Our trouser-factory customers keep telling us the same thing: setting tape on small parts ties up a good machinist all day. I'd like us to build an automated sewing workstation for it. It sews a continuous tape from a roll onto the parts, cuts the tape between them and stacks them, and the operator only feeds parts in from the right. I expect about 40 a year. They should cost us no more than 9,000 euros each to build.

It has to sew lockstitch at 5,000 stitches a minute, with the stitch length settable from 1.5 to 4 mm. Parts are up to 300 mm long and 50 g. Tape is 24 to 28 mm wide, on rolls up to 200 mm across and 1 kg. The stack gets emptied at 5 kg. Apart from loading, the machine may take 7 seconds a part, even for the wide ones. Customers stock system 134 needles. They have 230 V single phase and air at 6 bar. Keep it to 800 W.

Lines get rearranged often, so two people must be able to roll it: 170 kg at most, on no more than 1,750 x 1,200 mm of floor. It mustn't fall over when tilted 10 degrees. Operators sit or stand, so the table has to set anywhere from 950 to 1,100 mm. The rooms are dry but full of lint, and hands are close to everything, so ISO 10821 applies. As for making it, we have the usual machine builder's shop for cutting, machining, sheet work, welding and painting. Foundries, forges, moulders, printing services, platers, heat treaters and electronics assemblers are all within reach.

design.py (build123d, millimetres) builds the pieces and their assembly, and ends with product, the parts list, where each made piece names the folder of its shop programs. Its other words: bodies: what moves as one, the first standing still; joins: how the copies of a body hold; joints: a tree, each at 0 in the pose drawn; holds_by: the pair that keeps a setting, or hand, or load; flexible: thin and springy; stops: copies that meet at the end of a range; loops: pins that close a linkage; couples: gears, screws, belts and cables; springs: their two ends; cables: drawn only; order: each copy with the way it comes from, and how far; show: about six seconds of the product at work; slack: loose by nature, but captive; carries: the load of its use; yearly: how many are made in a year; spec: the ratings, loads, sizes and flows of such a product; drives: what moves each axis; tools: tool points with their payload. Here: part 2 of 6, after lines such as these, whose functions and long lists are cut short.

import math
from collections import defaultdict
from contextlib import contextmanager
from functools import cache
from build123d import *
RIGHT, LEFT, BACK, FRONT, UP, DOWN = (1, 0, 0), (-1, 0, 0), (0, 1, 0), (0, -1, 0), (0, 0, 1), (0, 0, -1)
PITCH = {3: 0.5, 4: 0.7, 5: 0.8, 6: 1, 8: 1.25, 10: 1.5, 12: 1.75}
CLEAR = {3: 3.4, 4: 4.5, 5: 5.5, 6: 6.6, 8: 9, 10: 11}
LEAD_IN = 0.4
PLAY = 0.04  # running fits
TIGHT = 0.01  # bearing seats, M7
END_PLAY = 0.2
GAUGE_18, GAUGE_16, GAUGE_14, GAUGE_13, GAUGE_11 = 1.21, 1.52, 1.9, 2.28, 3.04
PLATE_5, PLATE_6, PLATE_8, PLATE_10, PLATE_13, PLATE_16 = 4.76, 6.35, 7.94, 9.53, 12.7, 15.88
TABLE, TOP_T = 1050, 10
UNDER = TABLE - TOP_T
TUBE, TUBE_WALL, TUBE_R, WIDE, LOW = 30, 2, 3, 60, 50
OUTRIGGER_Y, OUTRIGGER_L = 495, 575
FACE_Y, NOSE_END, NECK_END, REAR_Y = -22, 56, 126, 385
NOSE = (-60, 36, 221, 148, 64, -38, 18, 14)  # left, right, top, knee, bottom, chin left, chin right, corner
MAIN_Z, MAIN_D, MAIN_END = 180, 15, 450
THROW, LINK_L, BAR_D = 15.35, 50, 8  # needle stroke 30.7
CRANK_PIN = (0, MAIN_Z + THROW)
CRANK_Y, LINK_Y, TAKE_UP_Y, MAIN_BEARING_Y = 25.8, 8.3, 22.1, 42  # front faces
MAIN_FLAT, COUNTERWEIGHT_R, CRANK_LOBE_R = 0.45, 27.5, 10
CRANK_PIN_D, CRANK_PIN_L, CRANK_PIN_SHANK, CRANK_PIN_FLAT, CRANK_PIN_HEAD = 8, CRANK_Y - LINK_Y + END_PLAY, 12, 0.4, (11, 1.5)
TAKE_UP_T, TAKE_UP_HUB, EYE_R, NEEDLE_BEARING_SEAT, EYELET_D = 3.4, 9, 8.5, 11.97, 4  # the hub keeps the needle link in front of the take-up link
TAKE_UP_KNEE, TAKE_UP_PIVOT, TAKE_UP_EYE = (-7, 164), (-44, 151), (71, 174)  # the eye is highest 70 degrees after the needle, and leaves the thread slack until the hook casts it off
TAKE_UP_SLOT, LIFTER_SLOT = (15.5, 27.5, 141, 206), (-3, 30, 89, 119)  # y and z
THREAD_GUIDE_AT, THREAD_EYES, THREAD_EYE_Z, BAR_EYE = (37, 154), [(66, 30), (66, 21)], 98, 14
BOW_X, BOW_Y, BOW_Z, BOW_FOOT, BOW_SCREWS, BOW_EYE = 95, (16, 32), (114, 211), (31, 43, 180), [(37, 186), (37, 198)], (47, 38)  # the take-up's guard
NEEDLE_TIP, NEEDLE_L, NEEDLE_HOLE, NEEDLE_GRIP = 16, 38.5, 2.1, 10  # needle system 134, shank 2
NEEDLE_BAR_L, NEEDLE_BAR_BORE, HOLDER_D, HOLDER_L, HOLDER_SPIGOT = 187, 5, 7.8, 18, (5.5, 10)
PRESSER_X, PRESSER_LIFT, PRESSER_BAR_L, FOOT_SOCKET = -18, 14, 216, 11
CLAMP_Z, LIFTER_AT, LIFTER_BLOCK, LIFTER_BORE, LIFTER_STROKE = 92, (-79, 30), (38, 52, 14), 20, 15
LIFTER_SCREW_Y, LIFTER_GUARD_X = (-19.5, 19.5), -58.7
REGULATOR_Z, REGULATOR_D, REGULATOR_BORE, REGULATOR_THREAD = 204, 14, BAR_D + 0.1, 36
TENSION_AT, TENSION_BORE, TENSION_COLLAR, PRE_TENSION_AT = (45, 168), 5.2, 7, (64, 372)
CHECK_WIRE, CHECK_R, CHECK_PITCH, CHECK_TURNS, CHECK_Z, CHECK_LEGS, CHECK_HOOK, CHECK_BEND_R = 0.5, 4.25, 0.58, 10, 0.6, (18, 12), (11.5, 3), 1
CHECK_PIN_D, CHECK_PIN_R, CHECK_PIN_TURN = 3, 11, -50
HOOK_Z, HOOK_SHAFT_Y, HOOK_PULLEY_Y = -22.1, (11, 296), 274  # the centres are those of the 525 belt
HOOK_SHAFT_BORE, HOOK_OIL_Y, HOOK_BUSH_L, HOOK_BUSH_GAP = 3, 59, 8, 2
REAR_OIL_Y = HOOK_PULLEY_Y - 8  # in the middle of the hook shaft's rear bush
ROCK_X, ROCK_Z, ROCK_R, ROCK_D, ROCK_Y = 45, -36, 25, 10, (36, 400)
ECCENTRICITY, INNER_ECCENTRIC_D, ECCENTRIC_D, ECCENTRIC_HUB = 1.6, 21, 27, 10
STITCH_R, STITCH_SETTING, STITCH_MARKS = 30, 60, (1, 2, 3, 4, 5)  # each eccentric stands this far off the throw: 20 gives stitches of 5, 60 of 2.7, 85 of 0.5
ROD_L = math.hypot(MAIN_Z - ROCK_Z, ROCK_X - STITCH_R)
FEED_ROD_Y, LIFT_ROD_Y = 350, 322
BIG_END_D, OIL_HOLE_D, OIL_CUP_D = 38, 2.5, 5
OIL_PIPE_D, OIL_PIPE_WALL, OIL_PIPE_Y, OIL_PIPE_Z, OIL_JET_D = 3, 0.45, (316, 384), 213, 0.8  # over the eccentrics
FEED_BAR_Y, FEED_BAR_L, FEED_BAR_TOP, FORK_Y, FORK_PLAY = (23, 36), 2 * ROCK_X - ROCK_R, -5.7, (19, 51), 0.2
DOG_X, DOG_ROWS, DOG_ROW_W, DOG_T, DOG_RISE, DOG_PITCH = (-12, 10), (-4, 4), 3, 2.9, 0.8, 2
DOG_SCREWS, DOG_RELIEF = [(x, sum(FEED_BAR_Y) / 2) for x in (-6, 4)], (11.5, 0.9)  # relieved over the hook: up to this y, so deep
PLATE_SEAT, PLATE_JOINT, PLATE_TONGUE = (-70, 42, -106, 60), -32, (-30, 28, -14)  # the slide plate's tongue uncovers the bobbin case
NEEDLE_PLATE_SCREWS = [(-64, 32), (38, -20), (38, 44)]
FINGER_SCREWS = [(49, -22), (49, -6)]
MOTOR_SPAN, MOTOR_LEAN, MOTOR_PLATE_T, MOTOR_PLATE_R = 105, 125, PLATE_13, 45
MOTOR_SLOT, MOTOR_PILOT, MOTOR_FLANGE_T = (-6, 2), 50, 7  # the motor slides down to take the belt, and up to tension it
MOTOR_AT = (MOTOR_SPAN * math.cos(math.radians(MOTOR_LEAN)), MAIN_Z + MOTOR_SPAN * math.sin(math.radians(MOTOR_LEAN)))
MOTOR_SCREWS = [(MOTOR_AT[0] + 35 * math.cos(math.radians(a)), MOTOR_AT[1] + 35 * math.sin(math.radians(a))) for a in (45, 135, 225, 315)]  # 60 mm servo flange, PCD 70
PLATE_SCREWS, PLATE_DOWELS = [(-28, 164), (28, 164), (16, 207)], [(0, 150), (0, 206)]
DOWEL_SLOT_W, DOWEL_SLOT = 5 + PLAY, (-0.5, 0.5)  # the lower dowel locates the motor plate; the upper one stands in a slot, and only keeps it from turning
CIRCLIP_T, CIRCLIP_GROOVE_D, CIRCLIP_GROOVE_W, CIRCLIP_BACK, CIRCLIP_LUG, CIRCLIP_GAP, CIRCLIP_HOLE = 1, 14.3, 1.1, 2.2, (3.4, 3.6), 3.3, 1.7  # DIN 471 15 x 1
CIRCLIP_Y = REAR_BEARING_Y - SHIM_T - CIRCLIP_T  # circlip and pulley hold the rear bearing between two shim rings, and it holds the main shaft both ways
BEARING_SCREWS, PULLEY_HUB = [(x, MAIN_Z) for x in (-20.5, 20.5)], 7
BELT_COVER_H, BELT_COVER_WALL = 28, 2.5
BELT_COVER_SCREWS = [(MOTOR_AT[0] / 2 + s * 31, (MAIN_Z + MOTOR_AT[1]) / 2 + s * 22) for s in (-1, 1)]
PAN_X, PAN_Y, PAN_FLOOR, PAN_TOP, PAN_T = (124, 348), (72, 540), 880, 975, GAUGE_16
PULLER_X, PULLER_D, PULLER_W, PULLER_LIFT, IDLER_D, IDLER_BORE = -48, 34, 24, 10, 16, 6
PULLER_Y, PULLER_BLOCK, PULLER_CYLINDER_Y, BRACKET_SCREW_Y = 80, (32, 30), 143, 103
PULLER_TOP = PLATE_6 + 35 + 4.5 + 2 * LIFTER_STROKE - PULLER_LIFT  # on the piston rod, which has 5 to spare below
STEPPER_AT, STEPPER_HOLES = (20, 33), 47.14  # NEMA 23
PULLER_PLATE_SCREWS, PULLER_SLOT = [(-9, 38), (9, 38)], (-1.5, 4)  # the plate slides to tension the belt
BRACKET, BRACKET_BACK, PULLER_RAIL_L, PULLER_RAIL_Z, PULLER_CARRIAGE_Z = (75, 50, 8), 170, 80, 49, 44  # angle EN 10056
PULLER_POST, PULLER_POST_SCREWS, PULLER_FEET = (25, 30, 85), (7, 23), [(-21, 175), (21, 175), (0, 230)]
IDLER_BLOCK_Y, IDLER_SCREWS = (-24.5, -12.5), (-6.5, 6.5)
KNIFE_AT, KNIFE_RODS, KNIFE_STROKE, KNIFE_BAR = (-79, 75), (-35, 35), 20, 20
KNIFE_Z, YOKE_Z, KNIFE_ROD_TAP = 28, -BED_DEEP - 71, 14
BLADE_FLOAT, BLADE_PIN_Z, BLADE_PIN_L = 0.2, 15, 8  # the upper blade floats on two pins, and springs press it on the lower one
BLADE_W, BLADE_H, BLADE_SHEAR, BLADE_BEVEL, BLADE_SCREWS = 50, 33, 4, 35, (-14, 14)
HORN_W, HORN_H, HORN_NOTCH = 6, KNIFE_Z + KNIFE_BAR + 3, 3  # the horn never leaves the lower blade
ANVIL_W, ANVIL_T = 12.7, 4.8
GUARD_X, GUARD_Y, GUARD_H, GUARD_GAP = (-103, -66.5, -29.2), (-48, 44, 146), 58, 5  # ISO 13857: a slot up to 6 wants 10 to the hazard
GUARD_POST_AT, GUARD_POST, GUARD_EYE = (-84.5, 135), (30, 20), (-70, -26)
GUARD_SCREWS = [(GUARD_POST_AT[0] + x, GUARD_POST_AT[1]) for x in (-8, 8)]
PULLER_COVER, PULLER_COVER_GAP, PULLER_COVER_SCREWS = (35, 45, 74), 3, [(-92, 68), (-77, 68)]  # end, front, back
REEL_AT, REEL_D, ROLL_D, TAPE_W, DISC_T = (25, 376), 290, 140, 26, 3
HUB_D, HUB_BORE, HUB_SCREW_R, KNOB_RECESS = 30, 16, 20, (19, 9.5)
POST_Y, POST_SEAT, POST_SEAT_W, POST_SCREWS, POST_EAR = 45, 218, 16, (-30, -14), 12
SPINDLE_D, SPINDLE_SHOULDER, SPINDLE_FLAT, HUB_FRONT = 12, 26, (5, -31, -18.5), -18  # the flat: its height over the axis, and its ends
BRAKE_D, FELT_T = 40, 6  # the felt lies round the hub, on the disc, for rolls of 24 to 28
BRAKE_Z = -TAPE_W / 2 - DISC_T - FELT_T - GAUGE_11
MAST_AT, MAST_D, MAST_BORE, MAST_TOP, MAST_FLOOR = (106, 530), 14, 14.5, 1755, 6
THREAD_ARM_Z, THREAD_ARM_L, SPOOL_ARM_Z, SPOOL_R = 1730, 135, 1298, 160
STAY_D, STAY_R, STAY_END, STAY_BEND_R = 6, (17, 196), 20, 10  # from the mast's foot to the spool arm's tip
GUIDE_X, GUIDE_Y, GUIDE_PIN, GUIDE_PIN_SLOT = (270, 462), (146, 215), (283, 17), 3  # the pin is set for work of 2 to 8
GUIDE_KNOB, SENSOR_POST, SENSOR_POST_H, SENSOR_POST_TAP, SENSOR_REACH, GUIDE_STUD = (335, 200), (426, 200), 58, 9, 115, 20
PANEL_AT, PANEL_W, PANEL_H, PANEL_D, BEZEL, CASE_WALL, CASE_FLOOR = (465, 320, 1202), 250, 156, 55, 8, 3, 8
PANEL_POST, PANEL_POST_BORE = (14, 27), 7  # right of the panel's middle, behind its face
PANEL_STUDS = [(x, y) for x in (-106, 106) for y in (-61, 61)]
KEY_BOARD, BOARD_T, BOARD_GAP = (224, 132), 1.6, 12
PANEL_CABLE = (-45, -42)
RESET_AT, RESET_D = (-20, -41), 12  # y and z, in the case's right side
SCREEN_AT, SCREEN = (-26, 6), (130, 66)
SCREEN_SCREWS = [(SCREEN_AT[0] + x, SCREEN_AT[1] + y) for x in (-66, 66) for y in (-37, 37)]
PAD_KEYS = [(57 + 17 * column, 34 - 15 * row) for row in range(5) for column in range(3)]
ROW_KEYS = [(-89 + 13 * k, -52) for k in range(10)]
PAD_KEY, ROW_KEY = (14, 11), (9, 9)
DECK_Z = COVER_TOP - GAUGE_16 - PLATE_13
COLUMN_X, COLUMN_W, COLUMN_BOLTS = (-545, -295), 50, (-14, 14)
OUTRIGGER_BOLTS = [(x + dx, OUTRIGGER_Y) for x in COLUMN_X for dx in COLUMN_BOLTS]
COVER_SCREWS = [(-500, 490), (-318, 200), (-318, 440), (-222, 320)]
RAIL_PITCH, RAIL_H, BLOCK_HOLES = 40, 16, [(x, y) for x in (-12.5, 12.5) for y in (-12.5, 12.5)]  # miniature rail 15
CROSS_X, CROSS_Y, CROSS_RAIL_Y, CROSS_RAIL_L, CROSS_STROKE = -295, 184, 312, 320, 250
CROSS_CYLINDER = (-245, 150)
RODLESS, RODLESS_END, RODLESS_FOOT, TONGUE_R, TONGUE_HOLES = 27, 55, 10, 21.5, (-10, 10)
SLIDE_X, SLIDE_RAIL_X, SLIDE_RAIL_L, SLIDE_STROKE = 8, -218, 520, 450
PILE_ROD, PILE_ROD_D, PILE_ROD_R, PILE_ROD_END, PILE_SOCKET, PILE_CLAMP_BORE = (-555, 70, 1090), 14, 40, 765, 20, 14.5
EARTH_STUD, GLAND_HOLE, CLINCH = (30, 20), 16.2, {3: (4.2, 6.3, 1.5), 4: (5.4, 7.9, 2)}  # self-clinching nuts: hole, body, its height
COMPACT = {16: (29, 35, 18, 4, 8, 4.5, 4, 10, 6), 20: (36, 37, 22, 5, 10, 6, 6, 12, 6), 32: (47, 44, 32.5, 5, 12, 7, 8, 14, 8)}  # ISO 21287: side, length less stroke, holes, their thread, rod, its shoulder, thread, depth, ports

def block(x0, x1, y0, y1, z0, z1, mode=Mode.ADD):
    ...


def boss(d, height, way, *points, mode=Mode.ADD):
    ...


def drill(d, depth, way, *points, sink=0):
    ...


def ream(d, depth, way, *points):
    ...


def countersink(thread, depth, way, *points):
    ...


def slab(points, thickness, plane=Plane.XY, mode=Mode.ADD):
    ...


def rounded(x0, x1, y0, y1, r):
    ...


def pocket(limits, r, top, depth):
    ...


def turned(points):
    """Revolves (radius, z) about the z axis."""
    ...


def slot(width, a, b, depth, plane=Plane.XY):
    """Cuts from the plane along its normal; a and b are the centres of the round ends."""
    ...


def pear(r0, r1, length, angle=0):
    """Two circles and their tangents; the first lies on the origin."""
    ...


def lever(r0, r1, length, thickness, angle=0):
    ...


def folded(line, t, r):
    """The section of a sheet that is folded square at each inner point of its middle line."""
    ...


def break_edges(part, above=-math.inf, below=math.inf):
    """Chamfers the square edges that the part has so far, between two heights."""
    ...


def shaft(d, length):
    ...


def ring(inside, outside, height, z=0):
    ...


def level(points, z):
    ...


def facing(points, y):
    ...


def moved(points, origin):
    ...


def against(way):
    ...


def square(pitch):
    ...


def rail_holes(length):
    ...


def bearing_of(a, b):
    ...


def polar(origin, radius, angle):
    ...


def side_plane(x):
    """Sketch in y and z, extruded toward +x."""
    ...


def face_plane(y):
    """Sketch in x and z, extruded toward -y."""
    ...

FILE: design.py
def make_pan_end():
    width, height = PAN_X[1] - PAN_X[0] - 2 * PAN_T, PAN_TOP - PAN_FLOOR - 4
    with BuildPart() as part:
        slab([(0, 0, 1.5), (width, 0, 1.5), (width, height), (0, height)], PAN_T)
    return part.part


# ---- Needle, take-up and presser
MAIN_FLATS = [(z - PULLEY_HUB / 2, z + PULLEY_HUB / 2) for z in (PLATE_13 / 2, REAR_Y + MOTOR_PLATE_T + 1 + PULLEY_HUB / 2 - CRANK_Y)]  # for the screws of crank and pulley
MAIN_GROOVE = CIRCLIP_Y - CRANK_Y


def make_main_shaft():
    with BuildPart() as part:
        shaft(MAIN_D, MAIN_END - CRANK_Y)
        for flat in MAIN_FLATS:
            block(-5, 5, MAIN_D / 2 - MAIN_FLAT, MAIN_D, *flat, Mode.SUBTRACT)
        with BuildSketch(Plane.XY.offset(MAIN_GROOVE)):
            Circle(MAIN_D)
            Circle(CIRCLIP_GROOVE_D / 2, mode=Mode.SUBTRACT)
        extrude(amount=CIRCLIP_GROOVE_W, mode=Mode.SUBTRACT)
    return part.part


def make_crank():  # its weight balances pin, big ends and a quarter of the needle bar
    with BuildPart() as part:
        with BuildSketch():
            Circle(COUNTERWEIGHT_R)
            Rectangle(2 * COUNTERWEIGHT_R, 2 * COUNTERWEIGHT_R, align=(Align.MIN, Align.CENTER), mode=Mode.SUBTRACT)
        extrude(amount=PLATE_13)
        extrude(pear(12.5, CRANK_LOBE_R, THROW + 3).moved(Pos(-3, 0)), amount=PLATE_13, dir=UP)
        fillet([edge for edge in part.edges().filter_by(Axis.Z) if abs(edge.center().X) < 0.1], 3)
        ream(MAIN_D, PLATE_13, DOWN, (0, 0, PLATE_13))
        ream(CRANK_PIN_D, PLATE_13, DOWN, (THROW, 0, PLATE_13))
        drill(6, COUNTERWEIGHT_R, RIGHT, (-COUNTERWEIGHT_R, 0, PLATE_13 / 2))
        drill(5, CRANK_LOBE_R + 1, FRONT, (THROW, CRANK_LOBE_R + 1, PLATE_13 / 2))
    return part.part


CRANK_PIN_FLATS = (-PLATE_13 / 2 - 3, -PLATE_13 / 2 + 3)


def make_crank_pin(stock=0):  # one diameter from its head into the crank, with no notch where it bends most
    r, end, (head, thick) = CRANK_PIN_D / 2 + stock, -CRANK_PIN_SHANK, CRANK_PIN_HEAD
    with BuildPart() as part:
        turned([(0, end), (r - LEAD_IN, end), (r, end + LEAD_IN), (r, CRANK_PIN_L), (head / 2, CRANK_PIN_L), (head / 2, CRANK_PIN_L + thick), (0, CRANK_PIN_L + thick)])
        if not stock:
            block(-r, -r + CRANK_PIN_FLAT, -r, r, *CRANK_PIN_FLATS, Mode.SUBTRACT)
    return part.part


def make_needle_link():
    with BuildPart() as part:
        lever(EYE_R, 6.5, LINK_L, PLATE_8)
        ream(NEEDLE_BEARING_SEAT, PLATE_8, DOWN, (0, 0, PLATE_8))  # needle bearing HK0808, pressed in
        ream(7.97, PLATE_8, DOWN, (LINK_L, 0, PLATE_8))  # bush 6 x 8, pressed in
    return part.part


def make_needle_stud():
    shoulder, end = LINK_Y - END_PLAY, LINK_Y + PLATE_8 - END_PLAY
    with BuildPart() as part:
        turned([(0, -9), (5.5, -9), (6, -8.5), (6, shoulder), (3, shoulder), (3, end - LEAD_IN), (3 - LEAD_IN, end), (0, end)])
        drill(BAR_D, 12, BACK, (0, -6, 0))
        drill(5, 9, UP, (0, 0, -9))
    return part.part


def make_needle_bar():  # hollow, to be light
    with BuildPart() as part:
        shaft(BAR_D, NEEDLE_BAR_L)
        drill(NEEDLE_BAR_BORE, NEEDLE_BAR_L, UP, (0, 0, 0))
        drill(HOLDER_SPIGOT[0], HOLDER_SPIGOT[1] + 1, UP, (0, 0, 0))
    return part.part


def make_needle_holder():
    r, spigot, top = HOLDER_D / 2, (HOLDER_SPIGOT[0] + 0.02) / 2, HOLDER_L + HOLDER_SPIGOT[1]
    with BuildPart() as part:
        turned([(0, 0), (r - LEAD_IN, 0), (r, LEAD_IN), (r, HOLDER_L), (spigot, HOLDER_L), (spigot, top - LEAD_IN), (spigot - LEAD_IN, top), (0, top)])
        drill(NEEDLE_HOLE, NEEDLE_GRIP, UP, (0, 0, 0))
        drill(3, r, LEFT, (r, 0, NEEDLE_GRIP / 2))
        drill(1.5, HOLDER_D, LEFT, (r, 0, BAR_EYE))  # for the thread
    return part.part


def make_take_up_lever():
    t, (knee, eye) = TAKE_UP_T, moved([TAKE_UP_KNEE, TAKE_UP_EYE], (-CRANK_PIN[0], -CRANK_PIN[1]))
    with BuildPart() as part:
        lever(7.5, 5, math.hypot(*knee), t, bearing_of((0, 0), knee))
        lever(6.5, 3.7, math.hypot(*eye), t, bearing_of((0, 0), eye))
        boss(2 * EYE_R, t, UP, (0, 0, 0))
        fillet([edge for edge in part.edges().filter_by(Axis.Z) if math.hypot(edge.center().X, edge.center().Y) < 2 * EYE_R], 5)
        boss(2 * EYE_R - 1, TAKE_UP_HUB, UP, (0, 0, 0))
        ream(NEEDLE_BEARING_SEAT, TAKE_UP_HUB, DOWN, (0, 0, TAKE_UP_HUB))  # needle bearing HK0808, pressed in
        ream(3.98, t, DOWN, (*knee, t))
        drill(EYELET_D + 0.1, t, DOWN, (*eye, t))
    return part.part


def make_take_up_guard():  # a bow round the lever's sweep, as ISO 10821 asks
    t, (front, back), (low, top), (foot_front, foot_back, foot) = GAUGE_16, BOW_Y, BOW_Z, BOW_FOOT
    out, (x, y), roof = BOW_X - NOSE[1], moved([BOW_EYE], (-NOSE[1], 0))[0], top - t / 2
    with BuildPart() as part:
        slab(folded([(t / 2, foot), (t / 2, roof), (6, roof)], t, 2), foot_back - foot_front, face_plane(foot_back))
        slab(folded([(out - 6, roof), (out, roof), (out, low)], t, 2), back - front, face_plane(back))
        slab([(6, front, 2), (out - 6, front), (out - 6, back), (x + 18, back, 10), (x + 7, foot_back, 6), (6, foot_back)], t, Plane.XY.offset(top - t))
        fillet(part.edges().filter_by(Axis.X).group_by(Axis.Z)[0], 5)
        drill(CLEAR[4], t, RIGHT, *[(0, *at) for at in BOW_SCREWS])
        drill(EYELET_D + 0.1, t, DOWN, (x, y, top))
    return part.part


def make_take_up_link():
    length = math.dist(TAKE_UP_PIVOT, TAKE_UP_KNEE)
    with BuildPart() as part:
        lever(5.5, 5, length, PLATE_5)
        ream(5, PLATE_5, DOWN, (0, 0, PLATE_5))
        ream(4.03, PLATE_5, DOWN, (length, 0, PLATE_5))
    return part.part


def make_thread_guide():  # the thread runs up through one eye to the take-up, and down through the other
    t, (y, z), eyes = GAUGE_11, THREAD_GUIDE_AT, moved(THREAD_EYES, (-NOSE[1], 0))
    x, front = eyes[1]
    with BuildPart() as part:
        slab(folded([(t / 2, z + 5), (t / 2, THREAD_EYE_Z - t / 2), (x - 6, THREAD_EYE_Z - t / 2)], t, 3.5), 10, face_plane(y + 5))
        fillet(part.edges().filter_by(Axis.X).group_by(Axis.Z)[-1], 4.5)
        slab([(x - 6, front - 5, 4), (x + 6, front - 5, 4), (x + 6, y + 5, 4), (x - 6, y + 5)], t, Plane.XY.offset(THREAD_EYE_Z - t))
        drill(CLEAR[4], t, RIGHT, (0, y, z))
        drill(EYELET_D + 0.1, t, DOWN, *level(eyes, THREAD_EYE_Z))
    return part.part


def make_presser_bar():
    with BuildPart() as part:
        shaft(BAR_D, PRESSER_BAR_L)
    return part.part


SOLE_T, TOE, TOE_BEVEL, THREAD_SLIT = 3, 31, 2.2, (-PRESSER_X - 0.7, -PRESSER_X + 0.7, -9, 0)
SOLE = rounded(-8, TOE, -8, 8, 2)


def make_presser_foot():
    with BuildPart() as part:
        slab(SOLE, SOLE_T)
        slab([(TOE - TOE_BEVEL, 0), (TOE, 0), (TOE, TOE_BEVEL)], 16, face_plane(8), Mode.SUBTRACT)  # the toe rides up on the work
        boss(14, FOOT_SOCKET + 9, UP, (0, 0, 0))
        drill(BAR_D, 9, DOWN, (0, 0, FOOT_SOCKET + 9))
        drill(3.2, SOLE_T, DOWN, (-PRESSER_X, 0, SOLE_T))
        block(*THREAD_SLIT, 0, SOLE_T, Mode.SUBTRACT)
        drill(3, 7, BACK, (0, -7, FOOT_SOCKET + 5))
        drill(GUARD_WIRE_D + 0.1, 14, BACK, (0, -7, 6))
    return part.part


GUARD_WIRE, GUARD_WIRE_D, GUARD_WIRE_R = [(0, 6), (0, -13), (TOE, -13), (TOE, 10)], 2, 4


def make_finger_guard():
    with BuildPart() as part:
        with BuildLine() as path:
            FilletPolyline(*GUARD_WIRE, radius=GUARD_WIRE_R)
        with BuildSketch(Plane(origin=GUARD_WIRE[0], z_dir=FRONT)):
            Circle(GUARD_WIRE_D / 2)
        sweep(path=path.wire())
    return part.part


def make_presser_clamp():
    reach = (LIFTER_AT[0] - PRESSER_X, LIFTER_AT[1])
    with BuildPart() as part:
        lever(9, 7, math.hypot(*reach), PLATE_10, bearing_of((0, 0), reach))
        ream(BAR_D, PLATE_10, DOWN, (0, 0, PLATE_10))
        drill(CLEAR[6], PLATE_10, DOWN, (*reach, PLATE_10))
        drill(4, 9, BACK, (0, -9, PLATE_10 / 2))
    return part.part


def make_lifter_guard():  # rides on the presser clamp, and keeps fingers out of the slot under the crank
    t, x, (pin_x, pin_y), (front, back, _, top) = GAUGE_16, LIFTER_GUARD_X, LIFTER_AT, LIFTER_SLOT
    with BuildPart() as part:
        slab(folded([(pin_x + 8, -t / 2), (x, -t / 2), (x, top - CLAMP_Z)], t, 2), 13, face_plane(front + 13))
        slab([(x - 5, front), (x - 5, front + 13), (pin_x + 7, front + 13, 3), (pin_x + 7, pin_y + 7, 6), (pin_x - 7, pin_y + 7, 6), (pin_x - 7, front, 8)], t, Plane.XY.offset(-t))
        slab([(front + 1, PLATE_10 + 1), (back, PLATE_10 + 1, 3), (back, top - CLAMP_Z, 3), (front + 1, top - CLAMP_Z)], t, side_plane(x - t / 2))
        drill(CLEAR[6], t, DOWN, (*LIFTER_AT, 0))
    return part.part


def coil(outer, wire, length):
    with BuildPart() as part:
        ring(outer - 2 * wire, outer, length)
    return part.part


PRESSER_SPRING = (11, 1.4, REGULATOR_Z - CLAMP_Z - PLATE_10)  # outside, wire, fitted length
TENSION_SPRING, REEL_SPRING, BLADE_SPRING = (8, 0.6, 10), (16, 1.2, 12), (7.5, 0.8, BLADE_PIN_L + 0.1 - BLADE_FLOAT - GAUGE_11)
SPRING_SEAT = BRAKE_Z - REEL_SPRING[2]


def make_presser_spring():
    return coil(*PRESSER_SPRING)


def make_regulator():
    r, bore, end = REGULATOR_D / 2, REGULATOR_BORE / 2, REGULATOR_THREAD
    with BuildPart() as part:
        turned([(bore, 0), (r - 0.7, 0), (r, 0.7), (r, end), (r - 0.8, end), (r - 0.8, end + 2), (9, end + 2), (9, end + 9), (8, end + 10), (bore, end + 10)])  # M14 x 1; sets 32 to 60 N
    return part.part


def make_lifter_block():
    w, d, h = LIFTER_BLOCK
    with BuildPart() as part:
        block(-w / 2, w / 2, -d / 2, d / 2, 0, h)
        drill(CLEAR[5], h, DOWN, *level(square(COMPACT[LIFTER_BORE][2])[:2], h))
        drill(CLEAR[5], w, RIGHT, *[(-w / 2, y, h / 2) for y in LIFTER_SCREW_Y])
    return part.part


def make_tension_disc():
    with BuildPart() as part:
        turned([(TENSION_BORE / 2, 0), (7, 0), (10, 1.2), (10, 2), (TENSION_BORE / 2, 2)])
    return part.part


def make_tension_spring():
    return coil(*TENSION_SPRING)


def make_tension_stud():
    c = TENSION_COLLAR
    with BuildPart() as part:
        turned([(0, -7), (1.5, -7), (2, -6.5), (2, -1.5), (1.5, -1.5), (1.5, 0), (c / 2, 0), (c / 2, c), (2.5, c), (2.5, c + 10), (1.5, c + 10), (1.5, c + 11.5), (2, c + 11.5),
                (2, c + 25.5), (1.5, c + 26), (0, c + 26)])  # M4 at both ends
    return part.part


CHECK_LEAN = math.degrees(math.asin((CHECK_R + (CHECK_PIN_D + CHECK_WIRE) / 2) / CHECK_PIN_R))  # the legs cross, and lie on the two sides of the stop pin
CHECK_WRAP = 360 * CHECK_TURNS - 180 + 2 * CHECK_LEAN
CHECK_TOP = CHECK_Z + CHECK_PITCH * CHECK_WRAP / 360
CHECK_ROOTS = [polar((0, 0), CHECK_R, s * (90 - CHECK_LEAN)) for s in (1, -1)]
CHECK_TIPS = [polar(root, leg, -s * CHECK_LEAN) for root, leg, s in zip(CHECK_ROOTS, CHECK_LEGS, (1, -1))]
CHECK_RESTS = [(*polar(root, CHECK_PIN_R * math.cos(math.radians(CHECK_LEAN)), -s * CHECK_LEAN), z) for root, s, z in zip(CHECK_ROOTS, (1, -1), (CHECK_Z, CHECK_TOP))]
CHECK_PATH = [(*polar(CHECK_TIPS[0], CHECK_HOOK[1], 90 - CHECK_LEAN), CHECK_Z + CHECK_HOOK[0]), (*CHECK_TIPS[0], CHECK_Z + CHECK_HOOK[0]), (*CHECK_TIPS[0], CHECK_Z), (*CHECK_ROOTS[0], CHECK_Z)]


def wire(points, d, r):
    with BuildLine() as path:
        FilletPolyline(*points, radius=r)
    with BuildSketch(Plane(origin=points[0], z_dir=Vector(points[1]) - Vector(points[0]))) as section:
        Circle(d / 2)
    sweep(section.sketch, path=path.wire())


def make_check_spring():  # takes up 40 of slack thread with 0.2 to 0.35 N, and cushions the stitch; its coils are a ring
    d = CHECK_WIRE
    with BuildPart() as part:
        ring(2 * CHECK_R - d - 0.04, 2 * CHECK_R + d + 0.04, CHECK_TOP - CHECK_Z + d + 0.04, CHECK_Z - d / 2 - 0.02)
        wire(CHECK_PATH, d, CHECK_BEND_R)
        boss(d, CHECK_LEGS[1], (*polar((0, 0), 1, CHECK_LEAN), 0), (*CHECK_ROOTS[1], CHECK_TOP))
    return part.part


# ---- Hook and feed
HOOK_SHAFT_TAP = 7


def make_hook_shaft():  # hollow: it takes oil from its front bushes to the hook's race and to its rear bush, and a screw closes its rear end
    length = HOOK_SHAFT_Y[1] - HOOK_SHAFT_Y[0]
    with BuildPart() as part:
        shaft(BAR_D, length)
        drill(HOOK_SHAFT_BORE, length, UP, (0, 0, 0))
        drill(4, HOOK_SHAFT_TAP, DOWN, (0, 0, length))
        drill(1, BAR_D / 2, LEFT, *[(BAR_D / 2, 0, y - HOOK_SHAFT_Y[0]) for y in (HOOK_OIL_Y, REAR_OIL_Y)])
    return part.part


def make_position_finger():  # it comes from the side, and leaves the way to the bobbin free
    (x, y0), (_, y1) = FINGER_SCREWS
    with BuildPart() as part:
        slab([(x + 6, y0 - 6, 3), (x + 6, y1 + 6, 3), (x - 6, y1 + 6, 3), (x - 6, -10.5, 2), (1.7, -10.5, 0.5), (1.7, -5.5), (-1.7, -5.5), (-1.7, -14.5, 2), (x - 6, -18, 2), (x - 6, y0 - 6, 3)], GAUGE_13)
        drill(CLEAR[4], GAUGE_13, DOWN, *level(FINGER_SCREWS, GAUGE_13))
    return part.part


def eccentric(bore, journal, hub, end, hand):
    """With the needle at the top, the dimple of a stitch length looks straight up on both eccentrics of the feed."""
    r, back = (journal - PLAY) / 2, -ECCENTRIC_HUB
    with BuildPart() as part:
        turned([(0, back), (hub / 2 - 0.5, back), (hub / 2, back + 0.5), (hub / 2, 0), (r, 0), (r, end - LEAD_IN), (r - LEAD_IN, end), (0, end)])
        ream(bore, end - back, UP, (-ECCENTRICITY, 0, back))
        drill(5, hub / 2, LEFT, (hub / 2, 0, back / 2))
        for stitch in STITCH_MARKS:
            angle = hand * 90 - math.degrees(math.acos(stitch * STITCH_R / (4 * ECCENTRICITY * ROCK_R)))
            drill(1, 0.5, (*polar((0, 0), -1, angle), 0), (*polar((0, 0), hub / 2, angle), -1.2))
    return part.part


def make_inner_eccentric():
    return eccentric(MAIN_D, INNER_ECCENTRIC_D, 32, PLATE_6 + END_PLAY + ECCENTRIC_HUB, 1)


def make_outer_eccentric():
    return eccentric(INNER_ECCENTRIC_D, ECCENTRIC_D, 34, PLATE_6 + END_PLAY, -1)


def make_feed_rod():
    with BuildPart() as part:
        lever(8, 6, ROD_L, PLATE_6)
        boss(BIG_END_D, PLATE_6, UP, (0, 0, 0))
        fillet([edge for edge in part.edges().filter_by(Axis.Z) if 10 < edge.center().X < 20 and abs(edge.center().Y) > 1], 12)
        ream(ECCENTRIC_D, PLATE_6, DOWN, (0, 0, PLATE_6))
        ream(5, PLATE_6, DOWN, (ROD_L, 0, PLATE_6))
        drill(OIL_HOLE_D, BIG_END_D / 2, RIGHT, (-BIG_END_D / 2, 0, PLATE_6 / 2), sink=OIL_CUP_D)  # catches the oil pipe's jet
    return part.part


def make_oil_pipe():  # the pump's tube is pushed over its front end, a pin closes its rear end, and a jet falls on each rod's big end
    front, rear = OIL_PIPE_Y
    with BuildPart() as part:
        ring(OIL_PIPE_D - 2 * OIL_PIPE_WALL, OIL_PIPE_D, rear - front)
        drill(OIL_JET_D, OIL_PIPE_D / 2, LEFT, *[(OIL_PIPE_D / 2, 0, y + PLATE_6 / 2 - front) for y in (LIFT_ROD_Y, FEED_ROD_Y)])
    return part.part


def make_rock_shaft():
    with BuildPart() as part:
        shaft(ROCK_D, ROCK_Y[1] - ROCK_Y[0])
    return part.part


def rock_lever(radius, pin=None):
    with BuildPart() as part:
        lever(10.5, 6, radius, PLATE_10)
        ream(ROCK_D, PLATE_10, DOWN, (0, 0, PLATE_10))
        if pin:
            ream(pin, PLATE_10, DOWN, (radius, 0, PLATE_10))
        else:
            drill(4, PLATE_10, DOWN, (radius, 0, PLATE_10))
        drill(5, 10.5, RIGHT, (-10.5, 0, PLATE_10 / 2))
        drill(5, 24, BACK, (0, -12, PLATE_10 / 2))  # the second screw goes in from the free side
    return part.part


def make_rock_crank():
    return rock_lever(ROCK_R)


def make_feed_crank():
    return rock_lever(ROCK_R, 4.98)  # its pin is pressed in


def make_stitch_crank():
    return rock_lever(STITCH_R)


def make_feed_bar():  # its heel is a fork on a long pin, which keeps the dog level under the foot
    (front, back), (first, last), t = FEED_BAR_Y, FORK_Y, PLATE_10
    heel, toe, tine, pins = -ROCK_X, FEED_BAR_L - ROCK_X, back + t + 2 * FORK_PLAY, ROCK_Z + ROCK_R - FEED_BAR_TOP + t
    with BuildPart() as part:
        slab([(heel - 6, first), (heel + 18, first, 5), (heel + 26, front, 5), (toe + 6, front), (toe + 6, back), (heel + 19, back, 3), (heel + 19, last, 3), (heel - 6, last),
              (heel - 6, tine), (heel + 10, tine, 1), (heel + 10, back, 1), (heel - 6, back)], t)
        ream(5.03, last - first, BACK, (heel, first, pins))
        drill(4, back - front, FRONT, (toe, back, pins))
        drill(3, t, DOWN, *level(DOG_SCREWS, t))
    return part.part


def make_lift_link():
    with BuildPart() as part:
        lever(5.5, 5.5, ROCK_R, PLATE_5)
        ream(5, PLATE_5, DOWN, (0, 0, PLATE_5), (ROCK_R, 0, PLATE_5))
    return part.part


DOG_GROOVES = [DOG_X[0] + DOG_PITCH * (k + 1) for k in range(10)]
DOG_GROOVE_DEEP, NEEDLE_SLOT = 0.8, (-4.5, 4.5, -1.75, 1.75)


def make_feed_dog():
    top, (edge, relief) = DOG_RISE - FEED_BAR_TOP, DOG_RELIEF
    with BuildPart() as part:
        slab(rounded(*DOG_X, -8.5, FEED_BAR_Y[1] - 1, 2), DOG_T)
        for y in DOG_ROWS:
            block(*DOG_X, y - DOG_ROW_W / 2, y + DOG_ROW_W / 2, 0, top)
        block(*DOG_X, -9, edge, 0, relief, Mode.SUBTRACT)
        for x in DOG_GROOVES:
            slab([(x, top - DOG_GROOVE_DEEP), (x + DOG_GROOVE_DEEP, top), (x - DOG_GROOVE_DEEP, top)], 16, face_plane(8), Mode.SUBTRACT)
        pocket(NEEDLE_SLOT, 1.7, DOG_T, DOG_T)
        countersink(3, DOG_T, DOWN, *level(DOG_SCREWS, DOG_T))
    return part.part


def inlay(side):
    """The plate behind the joint (1) or in front of it (-1)."""
    (x0, x1, y0, y1), (left, right, tip), gap = PLATE_SEAT, PLATE_TONGUE, 0.2
    end, joint = y1 - gap if side > 0 else y0 + gap, PLATE_JOINT + side * gap / 2
    left, right, tip = left - side * gap / 2, right + side * gap / 2, tip + side * gap / 2
    slab([(x0 + gap, end, 6), (x0 + gap, joint), (left, joint, 3), (left, tip, 5), (right, tip, 5), (right, joint, 3), (x1 - gap, joint), (x1 - gap, end, 6)], GAUGE_13)


def make_needle_plate():
    t = GAUGE_13
    with BuildPart() as part:
        inlay(1)
        for y in DOG_ROWS:
            pocket((DOG_X[0] - 3.5, DOG_X[1] + 3.5, y - 1.9, y + 1.9), 0.5, t, t)
        pocket((PULLER_X - 7, PULLER_X + 7, -12.6, 12.6), 0.5, t, t)
        drill(1.6, t, DOWN, (0, 0, t))
        countersink(3, t, DOWN, *level(NEEDLE_PLATE_SCREWS + [(PULLER_X + x, sum(IDLER_BLOCK_Y) / 2) for x in IDLER_SCREWS], t))
    return part.part


def make_slide_plate():
    with BuildPart() as part:
        inlay(-1)
        pocket((-9, 9, PLATE_SEAT[2] + 10, PLATE_SEAT[2] + 17), 3, GAUGE_13, GAUGE_13)  # for a finger nail
    return part.part


# ---- Motor drive
def from_main(points):
    """Points of the head's xz plane, as seen from behind the main shaft."""
    return [(-x, z - MAIN_Z) for x, z in points]


MOTOR_SLOTS = [(MOTOR_PILOT + 0.1, *from_main([MOTOR_AT])), *[(CLEAR[4], at) for at in from_main(MOTOR_SCREWS)]]
DOWEL_HOLE_AT, DOWEL_SLOT_AT = from_main(PLATE_DOWELS)


def make_motor_plate():
    t = MOTOR_PLATE_T
    with BuildPart() as part:
        lever(MOTOR_PLATE_R, MOTOR_PLATE_R, MOTOR_SPAN, t, 180 - MOTOR_LEAN)
        drill(28, t, DOWN, (0, 0, t))
        ream(32 - TIGHT, 9, DOWN, (0, 0, t))  # bearing 6002
        for width, (x, y) in MOTOR_SLOTS:
            slot(width, *[(x, y + dy) for dy in MOTOR_SLOT], t)
        drill(CLEAR[6], t, DOWN, *level(from_main(PLATE_SCREWS), t))
        drill(5, t, DOWN, (*DOWEL_HOLE_AT, t))
        slot(DOWEL_SLOT_W, *moved([(0, dy) for dy in DOWEL_SLOT], DOWEL_SLOT_AT), t)
        drill(4, t, DOWN, *level(from_main(BELT_COVER_SCREWS + BEARING_SCREWS), t))
    return part.part

def make_belt_cover():
    h, wall, inside = BELT_COVER_H, BELT_COVER_WALL, MOTOR_PLATE_R - BELT_COVER_WALL
    with BuildPart() as part:
        lever(MOTOR_PLATE_R, MOTOR_PLATE_R, MOTOR_SPAN, h, 180 - MOTOR_LEAN)
        fillet(part.faces().sort_by(Axis.Z)[-1].edges(), 4)
        extrude(pear(inside, inside, MOTOR_SPAN, 180 - MOTOR_LEAN), amount=h - wall, dir=UP, mode=Mode.SUBTRACT)
        boss(10, h - 1, UP, *level(from_main(BELT_COVER_SCREWS), 0))
        drill(CLEAR[4], h, DOWN, *level(from_main(BELT_COVER_SCREWS), h))
        drill(MAIN_D + 3, h, DOWN, (0, 0, h))
    return part.part


def make_handwheel():
    with BuildPart() as part:
        turned([(MAIN_D / 2, 0), (14.5, 0), (15, 0.5), (15, 11), (33, 11), (35, 13), (35, 25), (31, 29), (MAIN_D / 2, 29)])
        drill(5, 10, LEFT, (15, 0, 5.5))
    return part.part


# ---- Puller and knife
def make_puller_roller():
    r, half = PULLER_D / 2, PULLER_W / 2
    with BuildPart() as part:
        turned([(4, -half), (r - 0.5, -half), (r, 0.5 - half), (r, half - 0.5), (r - 0.5, half), (9, half), (9, half + 8.5), (8.5, half + 9), (4, half + 9)])
        drill(4, 7, LEFT, (9, 0, half + 4.5))
    return part.part


def make_puller_shaft():
    with BuildPart() as part:
        shaft(BAR_D, PULLER_W / 2 + PULLER_Y + PULLER_BLOCK[1] + 15)
    return part.part


def make_puller_block():
    (w, d), axis = PULLER_BLOCK, PULLER_D / 2
    with BuildPart() as part:
        block(-w / 2, w / 2, 0, d, PULLER_TOP - 64, PULLER_TOP)
        drill(18, d, BACK, (0, 0, axis))
        ream(22 - TIGHT, 7, BACK, (0, 0, axis))  # bearings 608
        ream(22 - TIGHT, 7, FRONT, (0, d, axis))
        drill(4, 10, BACK, *facing(PULLER_PLATE_SCREWS, 0))
        drill(4, 12, DOWN, *[(x, BRACKET_SCREW_Y - PULLER_Y, PULLER_TOP) for x, _ in PULLER_PLATE_SCREWS])
    return part.part


def make_puller_plate():
    x, z = STEPPER_AT[0] - PULLER_X, STEPPER_AT[1]
    with BuildPart() as part:
        slab([(-16, 30, 3), (18, 30, 3), (18, z - 30, 3), (x + 30, z - 30, 5), (x + 30, z + 30, 5), (x - 30, z + 30, 4), (24, 50, 6), (-16, 50, 3)], PLATE_5)
        drill(38.3, PLATE_5, DOWN, (x, z, PLATE_5))
        drill(4, PLATE_5, DOWN, *level(moved(square(STEPPER_HOLES), (x, z)), PLATE_5))
        for at, height in PULLER_PLATE_SCREWS:
            slot(CLEAR[4], *[(at + dx, height) for dx in PULLER_SLOT], PLATE_5)
    return part.part


BRACKET_TOP, PULLER_POST_Y = PULLER_TOP + BRACKET[2], BRACKET_BACK + RAIL_H
PULLER_CYLINDER_SCREWS = moved(square(COMPACT[16][2])[:2], (0, PULLER_CYLINDER_Y))


def make_puller_bracket():
    (reach, drop, t), width = BRACKET, PULLER_BLOCK[0]
    with BuildPart() as part:
        slab([(0, 0), (reach, 0), (reach, t), (t, t), (t, drop), (0, drop)], width, side_plane(-width / 2))
        drill(CLEAR[4], t, UP, (0, BRACKET_BACK - PULLER_CYLINDER_Y, 0), *[(x, BRACKET_BACK - BRACKET_SCREW_Y, 0) for x, _ in PULLER_PLATE_SCREWS])
        drill(CLEAR[3], t, BACK, *facing(moved(BLOCK_HOLES, (0, BRACKET_TOP - PULLER_CARRIAGE_Z)), 0))
    return part.part


def make_puller_post():
    w, d, h = PULLER_POST
    with BuildPart() as part:
        block(-w / 2, w / 2, 0, d, 0, h)
        drill(3, 8, BACK, *[(0, 0, PULLER_RAIL_Z - PLATE_6 + z) for z in rail_holes(PULLER_RAIL_L)])
        drill(5, 12, UP, *[(0, y, 0) for y in PULLER_POST_SCREWS])
    return part.part


def make_puller_base():
    front, (wide, waist), back = PULLER_CYLINDER_Y - 16, PULLER_FEET[1], PULLER_FEET[2][1] + 10
    side = [(16, front, 3), (16, waist - 14, 3), (wide + 7, waist - 7, 3), (wide + 7, waist + 10, 5), (14, back, 5)]
    with BuildPart() as part:
        slab(side + [(-x, y, r) for x, y, r in side[::-1]], PLATE_6)
        drill(CLEAR[4], PLATE_6, UP, *level(PULLER_FEET, 0))
        countersink(4, PLATE_6, UP, *level(PULLER_CYLINDER_SCREWS, 0))
        countersink(5, PLATE_6, UP, *[(0, PULLER_POST_Y + y, 0) for y in PULLER_POST_SCREWS])
    return part.part


def make_idle_roller():
    r, half = IDLER_D / 2, PULLER_W / 2
    with BuildPart() as part:
        turned([(IDLER_BORE / 2, -half), (r - 0.5, -half), (r, 0.5 - half), (r, half - 0.5), (r - 0.5, half), (IDLER_BORE / 2, half)])
    return part.part


def make_idler_block():
    y0, y1 = IDLER_BLOCK_Y
    with BuildPart() as part:
        block(-9.5, 9.5, y0, y1, -GAUGE_13 - 14, -GAUGE_13)
        drill(5, y1 - y0, FRONT, (0, y1, -IDLER_D / 2))
        drill(3, 7, DOWN, *[(x, (y0 + y1) / 2, -GAUGE_13) for x in IDLER_SCREWS])
    return part.part


def make_knife_holder():
    half = KNIFE_BAR / 2
    with BuildPart() as part:
        block(-half, half, -BLADE_W / 2, KNIFE_AT[1] + KNIFE_RODS[1] + half, 0, KNIFE_BAR)
        drill(6.2, KNIFE_BAR, DOWN, *[(0, KNIFE_AT[1] + y, KNIFE_BAR) for y in KNIFE_RODS])  # wide, to set the blades together
        drill(4, 10, RIGHT, *[(-half, y, KNIFE_BAR - BLADE_PIN_Z) for y in BLADE_SCREWS])
    return part.part


BLADE_EDGE = [(HORN_W + HORN_NOTCH - BLADE_W / 2, -BLADE_H), (BLADE_W / 2, BLADE_SHEAR - BLADE_H)]


def make_upper_blade(bevelled=True):
    t, way = GAUGE_11, (Vector(BLADE_EDGE[1]) - Vector(BLADE_EDGE[0])).normalized()
    back, horn, notch = -BLADE_W / 2, HORN_W - BLADE_W / 2, 7 - BLADE_H
    with BuildPart() as part:
        slab([*BLADE_EDGE, (BLADE_W / 2, 0, 2), (back, 0, 2), (back, -HORN_H, 2), (horn, -HORN_H, 2), (horn, notch, 1.4), (horn + HORN_NOTCH, notch, 1.4)], t)
        across = Plane(origin=Vector(BLADE_EDGE[0]) - way * HORN_NOTCH / 2, x_dir=(-way.Y, way.X, 0), z_dir=way)
        if bevelled:
            slab([(0, 0), (t / math.tan(math.radians(BLADE_BEVEL)), t), (-1, t), (-1, 0)], BLADE_W, across, Mode.SUBTRACT)
        drill(5.2, t, DOWN, *[(x, -BLADE_PIN_Z, t) for x in BLADE_SCREWS])
    return part.part


def make_blade_spring():
    return coil(*BLADE_SPRING)


def make_lower_blade():
    with BuildPart() as part:
        block(0, ANVIL_W, -BLADE_W / 2 - 1, BLADE_W / 2 + 1, 0, ANVIL_T)
        countersink(4, ANVIL_T, DOWN, *[(ANVIL_W / 2, y, ANVIL_T) for y in BLADE_SCREWS])
    return part.part


def make_knife_rod():
    length = KNIFE_Z - YOKE_Z
    with BuildPart() as part:
        shaft(ROCK_D, length)
        drill(5, KNIFE_ROD_TAP, UP, (0, 0, 0))
        drill(5, KNIFE_ROD_TAP, DOWN, (0, 0, length))
    return part.part


def make_knife_yoke():
    with BuildPart() as part:
        slab(rounded(-11, 11, KNIFE_RODS[0] - 11, KNIFE_RODS[1] + 11, 8), PLATE_13)
        drill(CLEAR[8], PLATE_13, DOWN, (0, 0, PLATE_13))
        drill(CLEAR[5], PLATE_13, DOWN, *[(0, y, PLATE_13) for y in KNIFE_RODS])
    return part.part


EYE_HOLES = (-12.7, 12.7)


def make_knife_guard():  # walls on three sides of knife and puller roller; the work passes under them
    t, r, (left, waist, right), (front, step, back) = GAUGE_16, 2, GUARD_X, GUARD_Y
    roof, bend, (x, y) = GUARD_H - t / 2, r + t / 2, GUARD_EYE
    start = front + bend + 0.5
    with BuildPart() as part:
        slab([(left + bend, front + bend), (right - bend, front + bend), (right - bend, step), (waist + t / 2, step), (waist + t / 2, back), (left + bend, back)], t, Plane.XY.offset(GUARD_H - t))
        for wall, inward, end in ((left, 1, back), (right, -1, step)):
            slab(folded([(wall + inward * (bend + 1), roof), (wall, roof), (wall, GUARD_GAP)], t, r), end - start, face_plane(end))
        slab(folded([(front + bend + 1, roof), (front, roof), (front, GUARD_GAP)], t, r), right - left - 2 * bend - 1, side_plane(left + bend + 0.5))
        pocket((x + 8, x + 16, y - 8, y + 8), 2, GUARD_H, t)
        drill(CLEAR[3], t, DOWN, *[(x, y + dy, GUARD_H) for dy in EYE_HOLES])
        drill(CLEAR[5], t, DOWN, *level(GUARD_SCREWS, GUARD_H))
        drill(CLINCH[4][0], t, DOWN, *level(PULLER_COVER_SCREWS, GUARD_H))
    return part.part


def make_guard_wall():  # between knife and puller; welded under the guard's roof
    _, step, back = GUARD_Y
    with BuildPart() as part:
        slab([(step + 2, GUARD_GAP, 2), (back, GUARD_GAP, 2), (back, GUARD_H - GAUGE_16), (step + 2, GUARD_H - GAUGE_16)], GAUGE_16)
    return part.part


def make_guard_post():  # carries the guard, and closes its rear end
    w, d = GUARD_POST
    with BuildPart() as part:
        block(-w / 2, w / 2, -d / 2, d / 2, 0, GUARD_H - GAUGE_16)
        drill(6, GUARD_H - GAUGE_16, UP, *level(moved(GUARD_SCREWS, against(GUARD_POST_AT)), 0))
    return part.part


def make_puller_cover():  # over the puller's belt
    t, r, (left, _, right), (end, front, back) = GAUGE_16, 2, GUARD_X, PULLER_COVER
    roof, bend = GUARD_H + t / 2, r + t / 2
    with BuildPart() as part:
        slab([(left + 4, front - 14, 4), (right - 3, front - 14, 4), (right - 3, front + bend), (end - bend, front + bend), (end - bend, back), (left + 4, back, 4)], t, Plane.XY.offset(GUARD_H))
        slab(folded([(front + bend + 1, roof), (front, roof), (front, PULLER_COVER_GAP)], t, r), end - bend - right - 2, side_plane(right + 1.5))
        slab(folded([(end - bend - 1, roof), (end, roof), (end, PULLER_COVER_GAP)], t, r), back - front - bend - 0.5, face_plane(back))
        drill(CLEAR[4], t, UP, *level(PULLER_COVER_SCREWS, GUARD_H))
    return part.part


# ---- Reel, thread stand and guides
def make_reel_post():
    x, z = REEL_AT[0], REEL_AT[1] - POST_SEAT
    with BuildPart() as part:
        slab([(-38, 0), (20, 0), (x + 15, z + 15, 14), (x - 17, z + 15, 14), (-4, POST_EAR, 4), (-38, POST_EAR, 2)], PLATE_13)
        drill(10, PLATE_13, DOWN, (x, z, PLATE_13))
        drill(CLEAR[5], POST_EAR, FRONT, *[(dx, POST_EAR, PLATE_13 / 2) for dx in POST_SCREWS])
    return part.part


def make_reel_spindle(flatted=True):
    post, seat, r, (flat, end, start) = POST_Y - PLATE_13 / 2, SPINDLE_SHOULDER, SPINDLE_D / 2, SPINDLE_FLAT
    with BuildPart() as part:
        turned([(0, -60), (3.2, -60), (4, -59.2), (4, end - 3), (3.1, end - 3), (3.1, end), (r - 0.5, end), (r, end + 0.5), (r, seat), (11.5, seat), (12, seat + 0.5), (12, post),
                (3.9, post), (3.9, post + 3), (5, post + 3), (5, post + 11), (4, post + 12), (0, post + 12)])  # M8 and M10
        if flatted:
            block(-r, r, flat, r, end, start, Mode.SUBTRACT)  # keeps the brake washer from turning
    return part.part


def make_reel_hub():
    collar, front = TAPE_W / 2 + DISC_T, HUB_FRONT
    with BuildPart() as part:
        turned([(HUB_BORE / 2, front), (HUB_D / 2 - 0.5, front), (HUB_D / 2, front + 0.5), (HUB_D / 2, collar), (25, collar), (25, SPINDLE_SHOULDER - 1), (24.5, SPINDLE_SHOULDER - 0.5), (HUB_BORE / 2, SPINDLE_SHOULDER - 0.5)])
        drill(4, 10, DOWN, *[(*polar((0, 0), HUB_SCREW_R, a), SPINDLE_SHOULDER) for a in (90, 210, 330)])
    return part.part


def make_reel_flange():
    with BuildPart() as part:
        ring(HUB_D + 0.3, REEL_D, DISC_T)
        countersink(4, DISC_T, UP, *[(*polar((0, 0), HUB_SCREW_R, a), 0) for a in (90, 210, 330)])
    return part.part


def make_front_disc():
    with BuildPart() as part:
        ring(HUB_D + 0.3, ROLL_D, DISC_T)
    return part.part


def make_felt_washer():
    with BuildPart() as part:
        ring(HUB_D + 1, BRAKE_D, FELT_T)
    return part.part


def make_brake_washer():
    with BuildPart() as part:
        with BuildSketch():
            Circle(BRAKE_D / 2)
            Circle(SPINDLE_D / 2 + 0.15, mode=Mode.SUBTRACT)
            with Locations((0, SPINDLE_FLAT[0] + 0.15)):
                Rectangle(SPINDLE_D, 3, align=(Align.CENTER, Align.MIN))
        extrude(amount=GAUGE_11)
    return part.part


def make_reel_spring():
    return coil(*REEL_SPRING)


def make_reel_knob():
    recess, rim = KNOB_RECESS
    with BuildPart() as part:
        turned([(4, -12), (16, -12), (20, -8), (20, rim - 0.5), (19.5, rim), (recess / 2, rim), (recess / 2, 0), (4, 0)])  # M8
    return part.part


def make_mast():
    with BuildPart() as part:
        shaft(MAST_D, MAST_TOP - TABLE - MAST_FLOOR)
        drill(8, 18, UP, (0, 0, 0))
    return part.part


def make_mast_foot():
    with BuildPart() as part:
        turned([(4.5, 0), (22, 0), (22, 5), (12, 8), (12, 35.5), (11.5, 36), (MAST_BORE / 2, 36), (MAST_BORE / 2, MAST_FLOOR), (4.5, MAST_FLOOR)])
        drill(STAY_D + 0.3, 8, UP, (-STAY_R[0], 0, 0))
    return part.part


def mast_arm(length, tip):
    lever(13, tip, length, PLATE_10)
    drill(MAST_BORE, PLATE_10, DOWN, (0, 0, PLATE_10), sink=MAST_BORE + 1)  # it slides over the mast's coat
    drill(5, 13, BACK, (0, -13, PLATE_10 / 2))


def make_thread_arm():
    with BuildPart() as part:
        mast_arm(THREAD_ARM_L, 5)
        drill(4.5, PLATE_10, DOWN, (THREAD_ARM_L, 0, PLATE_10), (THREAD_ARM_L / 2, 0, PLATE_10))
    return part.part


def make_spool_arm():
    with BuildPart() as part:
        mast_arm(STAY_R[1], 10)
        drill(6, PLATE_10, DOWN, (SPOOL_R, 0, PLATE_10))
        drill(STAY_D + 0.3, PLATE_10, DOWN, (STAY_R[1], 0, PLATE_10))
        drill(4, 10, LEFT, (STAY_R[1] + 10, 0, PLATE_10 / 2))
    return part.part


STAY_H = SPOOL_ARM_Z + PLATE_10 - TABLE
STAY_PATH = [(STAY_R[0], 0, 0), (STAY_R[0], 0, STAY_END), (STAY_R[1], 0, STAY_H - STAY_END), (STAY_R[1], 0, STAY_H)]


def make_spool_stay():
    with BuildPart() as part:
        wire(STAY_PATH, STAY_D, STAY_BEND_R)
    return part.part


def make_spool_plate():
    with BuildPart() as part:
        ring(CLEAR[6], 130, GAUGE_16)
    return part.part


def stud_post(thread, length, stud):
    """A 10 mm post on a threaded stud."""
    r, core = thread / 2, thread / 2 - 0.65 * PITCH[thread]
    turned([(0, -stud), (core, -stud), (r, r - core - stud), (r, -2), (core, -2), (core, 0), (5, 0), (5, length - 0.5), (4.5, length), (0, length)])


def make_spool_pin():
    with BuildPart() as part:
        stud_post(6, 60, 11)
    return part.part


def make_edge_guide():
    t, length, depth = GAUGE_16, GUIDE_X[1] - GUIDE_X[0], GUIDE_Y[1] - GUIDE_Y[0]
    with BuildPart() as part:
        slab(folded([(t / 2, 26), (t / 2, t / 2), (depth, t / 2)], t, 2), length, side_plane(0))
        slab([(30, 26), (44, 12), (length, 12), (length, 26)], t, face_plane(t), Mode.SUBTRACT)
        for x, y in moved([GUIDE_KNOB, SENSOR_POST], (-GUIDE_X[0], -GUIDE_Y[0])):
            pocket((x - 2.75, x + 2.75, y - 14, y + 8), 2.7, t, t)
        slot(CLEAR[5], *[(GUIDE_PIN[0] - GUIDE_X[0], GUIDE_PIN[1] + s * GUIDE_PIN_SLOT) for s in (-1, 1)], t, face_plane(t))
    return part.part


def make_guide_bar():  # the nut of clamp knob and sensor post, under the top
    span = SENSOR_POST[0] - GUIDE_KNOB[0]
    with BuildPart() as part:
        block(-10, span + 10, -10, 10, -8, 0)
        drill(5, 8, DOWN, (0, 0, 0), (span, 0, 0))
    return part.part


def make_guide_pin():
    with BuildPart() as part:
        turned([(0, -9), (1.9, -9), (2.5, -8.4), (2.5, -1.5), (1.9, -1.5), (1.9, 0), (10, 0), (10, 31), (12, 31), (12, 35), (10, 37), (0, 37)])  # M5
    return part.part


def make_sensor_post():
    with BuildPart() as part:
        stud_post(5, SENSOR_POST_H, GUIDE_STUD)
        drill(4, SENSOR_POST_TAP, DOWN, (0, 0, SENSOR_POST_H))
    return part.part


def make_sensor_arm():
    with BuildPart() as part:
        lever(7, 6, SENSOR_REACH, GAUGE_11)
        drill(CLEAR[4], GAUGE_11, DOWN, (0, 0, GAUGE_11))
        drill(3, GAUGE_11, DOWN, *[(SENSOR_REACH - EYE_HOLES[1] + x, 0, GAUGE_11) for x in EYE_HOLES])
    return part.part


# ---- Panel; z points out of its face
def make_panel_case():
    w, h, wall = PANEL_W / 2, PANEL_H / 2, CASE_WALL
    with BuildPart() as part:
        slab(rounded(-w, w, -h, h, 5), PANEL_D, Plane.XY.offset(-PANEL_D))
        pocket((wall - w, w - wall, CASE_FLOOR - h, h - wall), 2, -6, PANEL_D - 6 - wall)
        pocket((BEZEL - w, w - BEZEL, BEZEL - h, h - BEZEL), 2, 0, 1 + GAUGE_16)
        pocket((BEZEL + 2 - w, w - BEZEL - 2, BEZEL + 2 - h, h - BEZEL - 2), 2, 0, 7)
        boss(8, PANEL_D - 1 - BOARD_GAP - BOARD_T, UP, *level(PANEL_STUDS, -PANEL_D))
        drill(CLEAR[3], PANEL_D, UP, *level(PANEL_STUDS, -PANEL_D))
        drill(CLEAR[6], CASE_FLOOR, BACK, (PANEL_POST[0], -h, -PANEL_POST[1]))
        drill(GLAND_HOLE, wall, UP, (*PANEL_CABLE, -PANEL_D))
        drill(RESET_D + 0.4, wall, LEFT, (w, *RESET_AT))
    return part.part


def make_panel_nut():  # spreads a knock over the case's floor
    back = PANEL_POST[1] - PANEL_D + CASE_WALL + 0.5
    with BuildPart() as part:
        block(-30, 30, 0, 6, back, back + 35)
        drill(6, 6, BACK, (0, 0, 0))
    return part.part


def make_panel_face(brushed=True):
    w, h, t = PANEL_W / 2 - BEZEL - 0.3, PANEL_H / 2 - BEZEL - 0.3, GAUGE_16
    with BuildPart() as part:
        slab(rounded(-w, w, -h, h, 2), t)
        with BuildSketch():
            with Locations(SCREEN_AT):
                RectangleRounded(*SCREEN, 1)
            for keys, (kw, kh) in ((PAD_KEYS, PAD_KEY), (ROW_KEYS, ROW_KEY)):
                with Locations(*keys):
                    RectangleRounded(kw + 0.8, kh + 0.8, 1.5)
        extrude(amount=t, mode=Mode.SUBTRACT)
        if brushed:
            break_edges(part, above=t / 2)
        drill(4.2, t, DOWN, *level(PANEL_STUDS, t))
    return part.part


def make_key_board():
    with BuildPart() as part:
        block(-KEY_BOARD[0] / 2, KEY_BOARD[0] / 2, -KEY_BOARD[1] / 2, KEY_BOARD[1] / 2, 0, BOARD_T)
        drill(3.2, BOARD_T, DOWN, *level(PANEL_STUDS + SCREEN_SCREWS, BOARD_T))
    return part.part


def make_panel_post():
    height = PANEL_AT[2] - PANEL_H / 2 - TABLE
    with BuildPart() as part:
        turned([(PANEL_POST_BORE / 2, 0), (17, 0), (17, 5), (11, 9), (11, height - 0.5), (10.5, height), (PANEL_POST_BORE / 2, height)])
    return part.part


# ---- Transfer unit
def make_column():
    height = DECK_Z - UNDER
    with BuildPart() as part:
        block(-COLUMN_W / 2, COLUMN_W / 2, -TUBE / 2, TUBE / 2, 0, height)
        drill(6, 14, UP, *[(x, 0, 0) for x in COLUMN_BOLTS])
        drill(6, 14, DOWN, *[(x, 0, height) for x in COLUMN_BOLTS])
        ream(PILE_ROD_D, TUBE, BACK, (PILE_ROD[0] - COLUMN_X[0], -TUBE / 2, PILE_ROD[2] - UNDER))
        drill(5, 12, RIGHT, (-COLUMN_W / 2, -5, PILE_ROD[2] - UNDER))
    return part.part


CROSS_CYLINDER_SCREWS = [(CROSS_CYLINDER[0], CROSS_CYLINDER[1] + y) for y in (RODLESS_FOOT, CROSS_STROKE + 2 * RODLESS_END - RODLESS_FOOT)]
SLIDE_CYLINDER_SCREWS = [SLIDE_X + RODLESS_END - x for x in (RODLESS_FOOT, SLIDE_STROKE + 2 * RODLESS_END - RODLESS_FOOT)]
TONGUE_SCREWS = [(CROSS_CYLINDER[0] - TONGUE_R, CROSS_CYLINDER[1] + RODLESS_END + y) for y in TONGUE_HOLES]


def make_deck(brushed=True):
    t, back = PLATE_13, OUTRIGGER_Y + TUBE / 2
    with BuildPart() as part:
        slab([(-330, 150, 5), (-212, 150, 5), (-212, back, 5), (COLUMN_X[0] - COLUMN_W / 2, back, 5), (COLUMN_X[0] - COLUMN_W / 2, 468, 5), (-330, 468, 30)], t)
        if brushed:
            break_edges(part)
        countersink(6, t, DOWN, *level(OUTRIGGER_BOLTS, t))
        drill(3, t, DOWN, *[(CROSS_X, CROSS_RAIL_Y + y, t) for y in rail_holes(CROSS_RAIL_L)])
        drill(4, t, DOWN, *level(COVER_SCREWS + CROSS_CYLINDER_SCREWS, t))
    return part.part
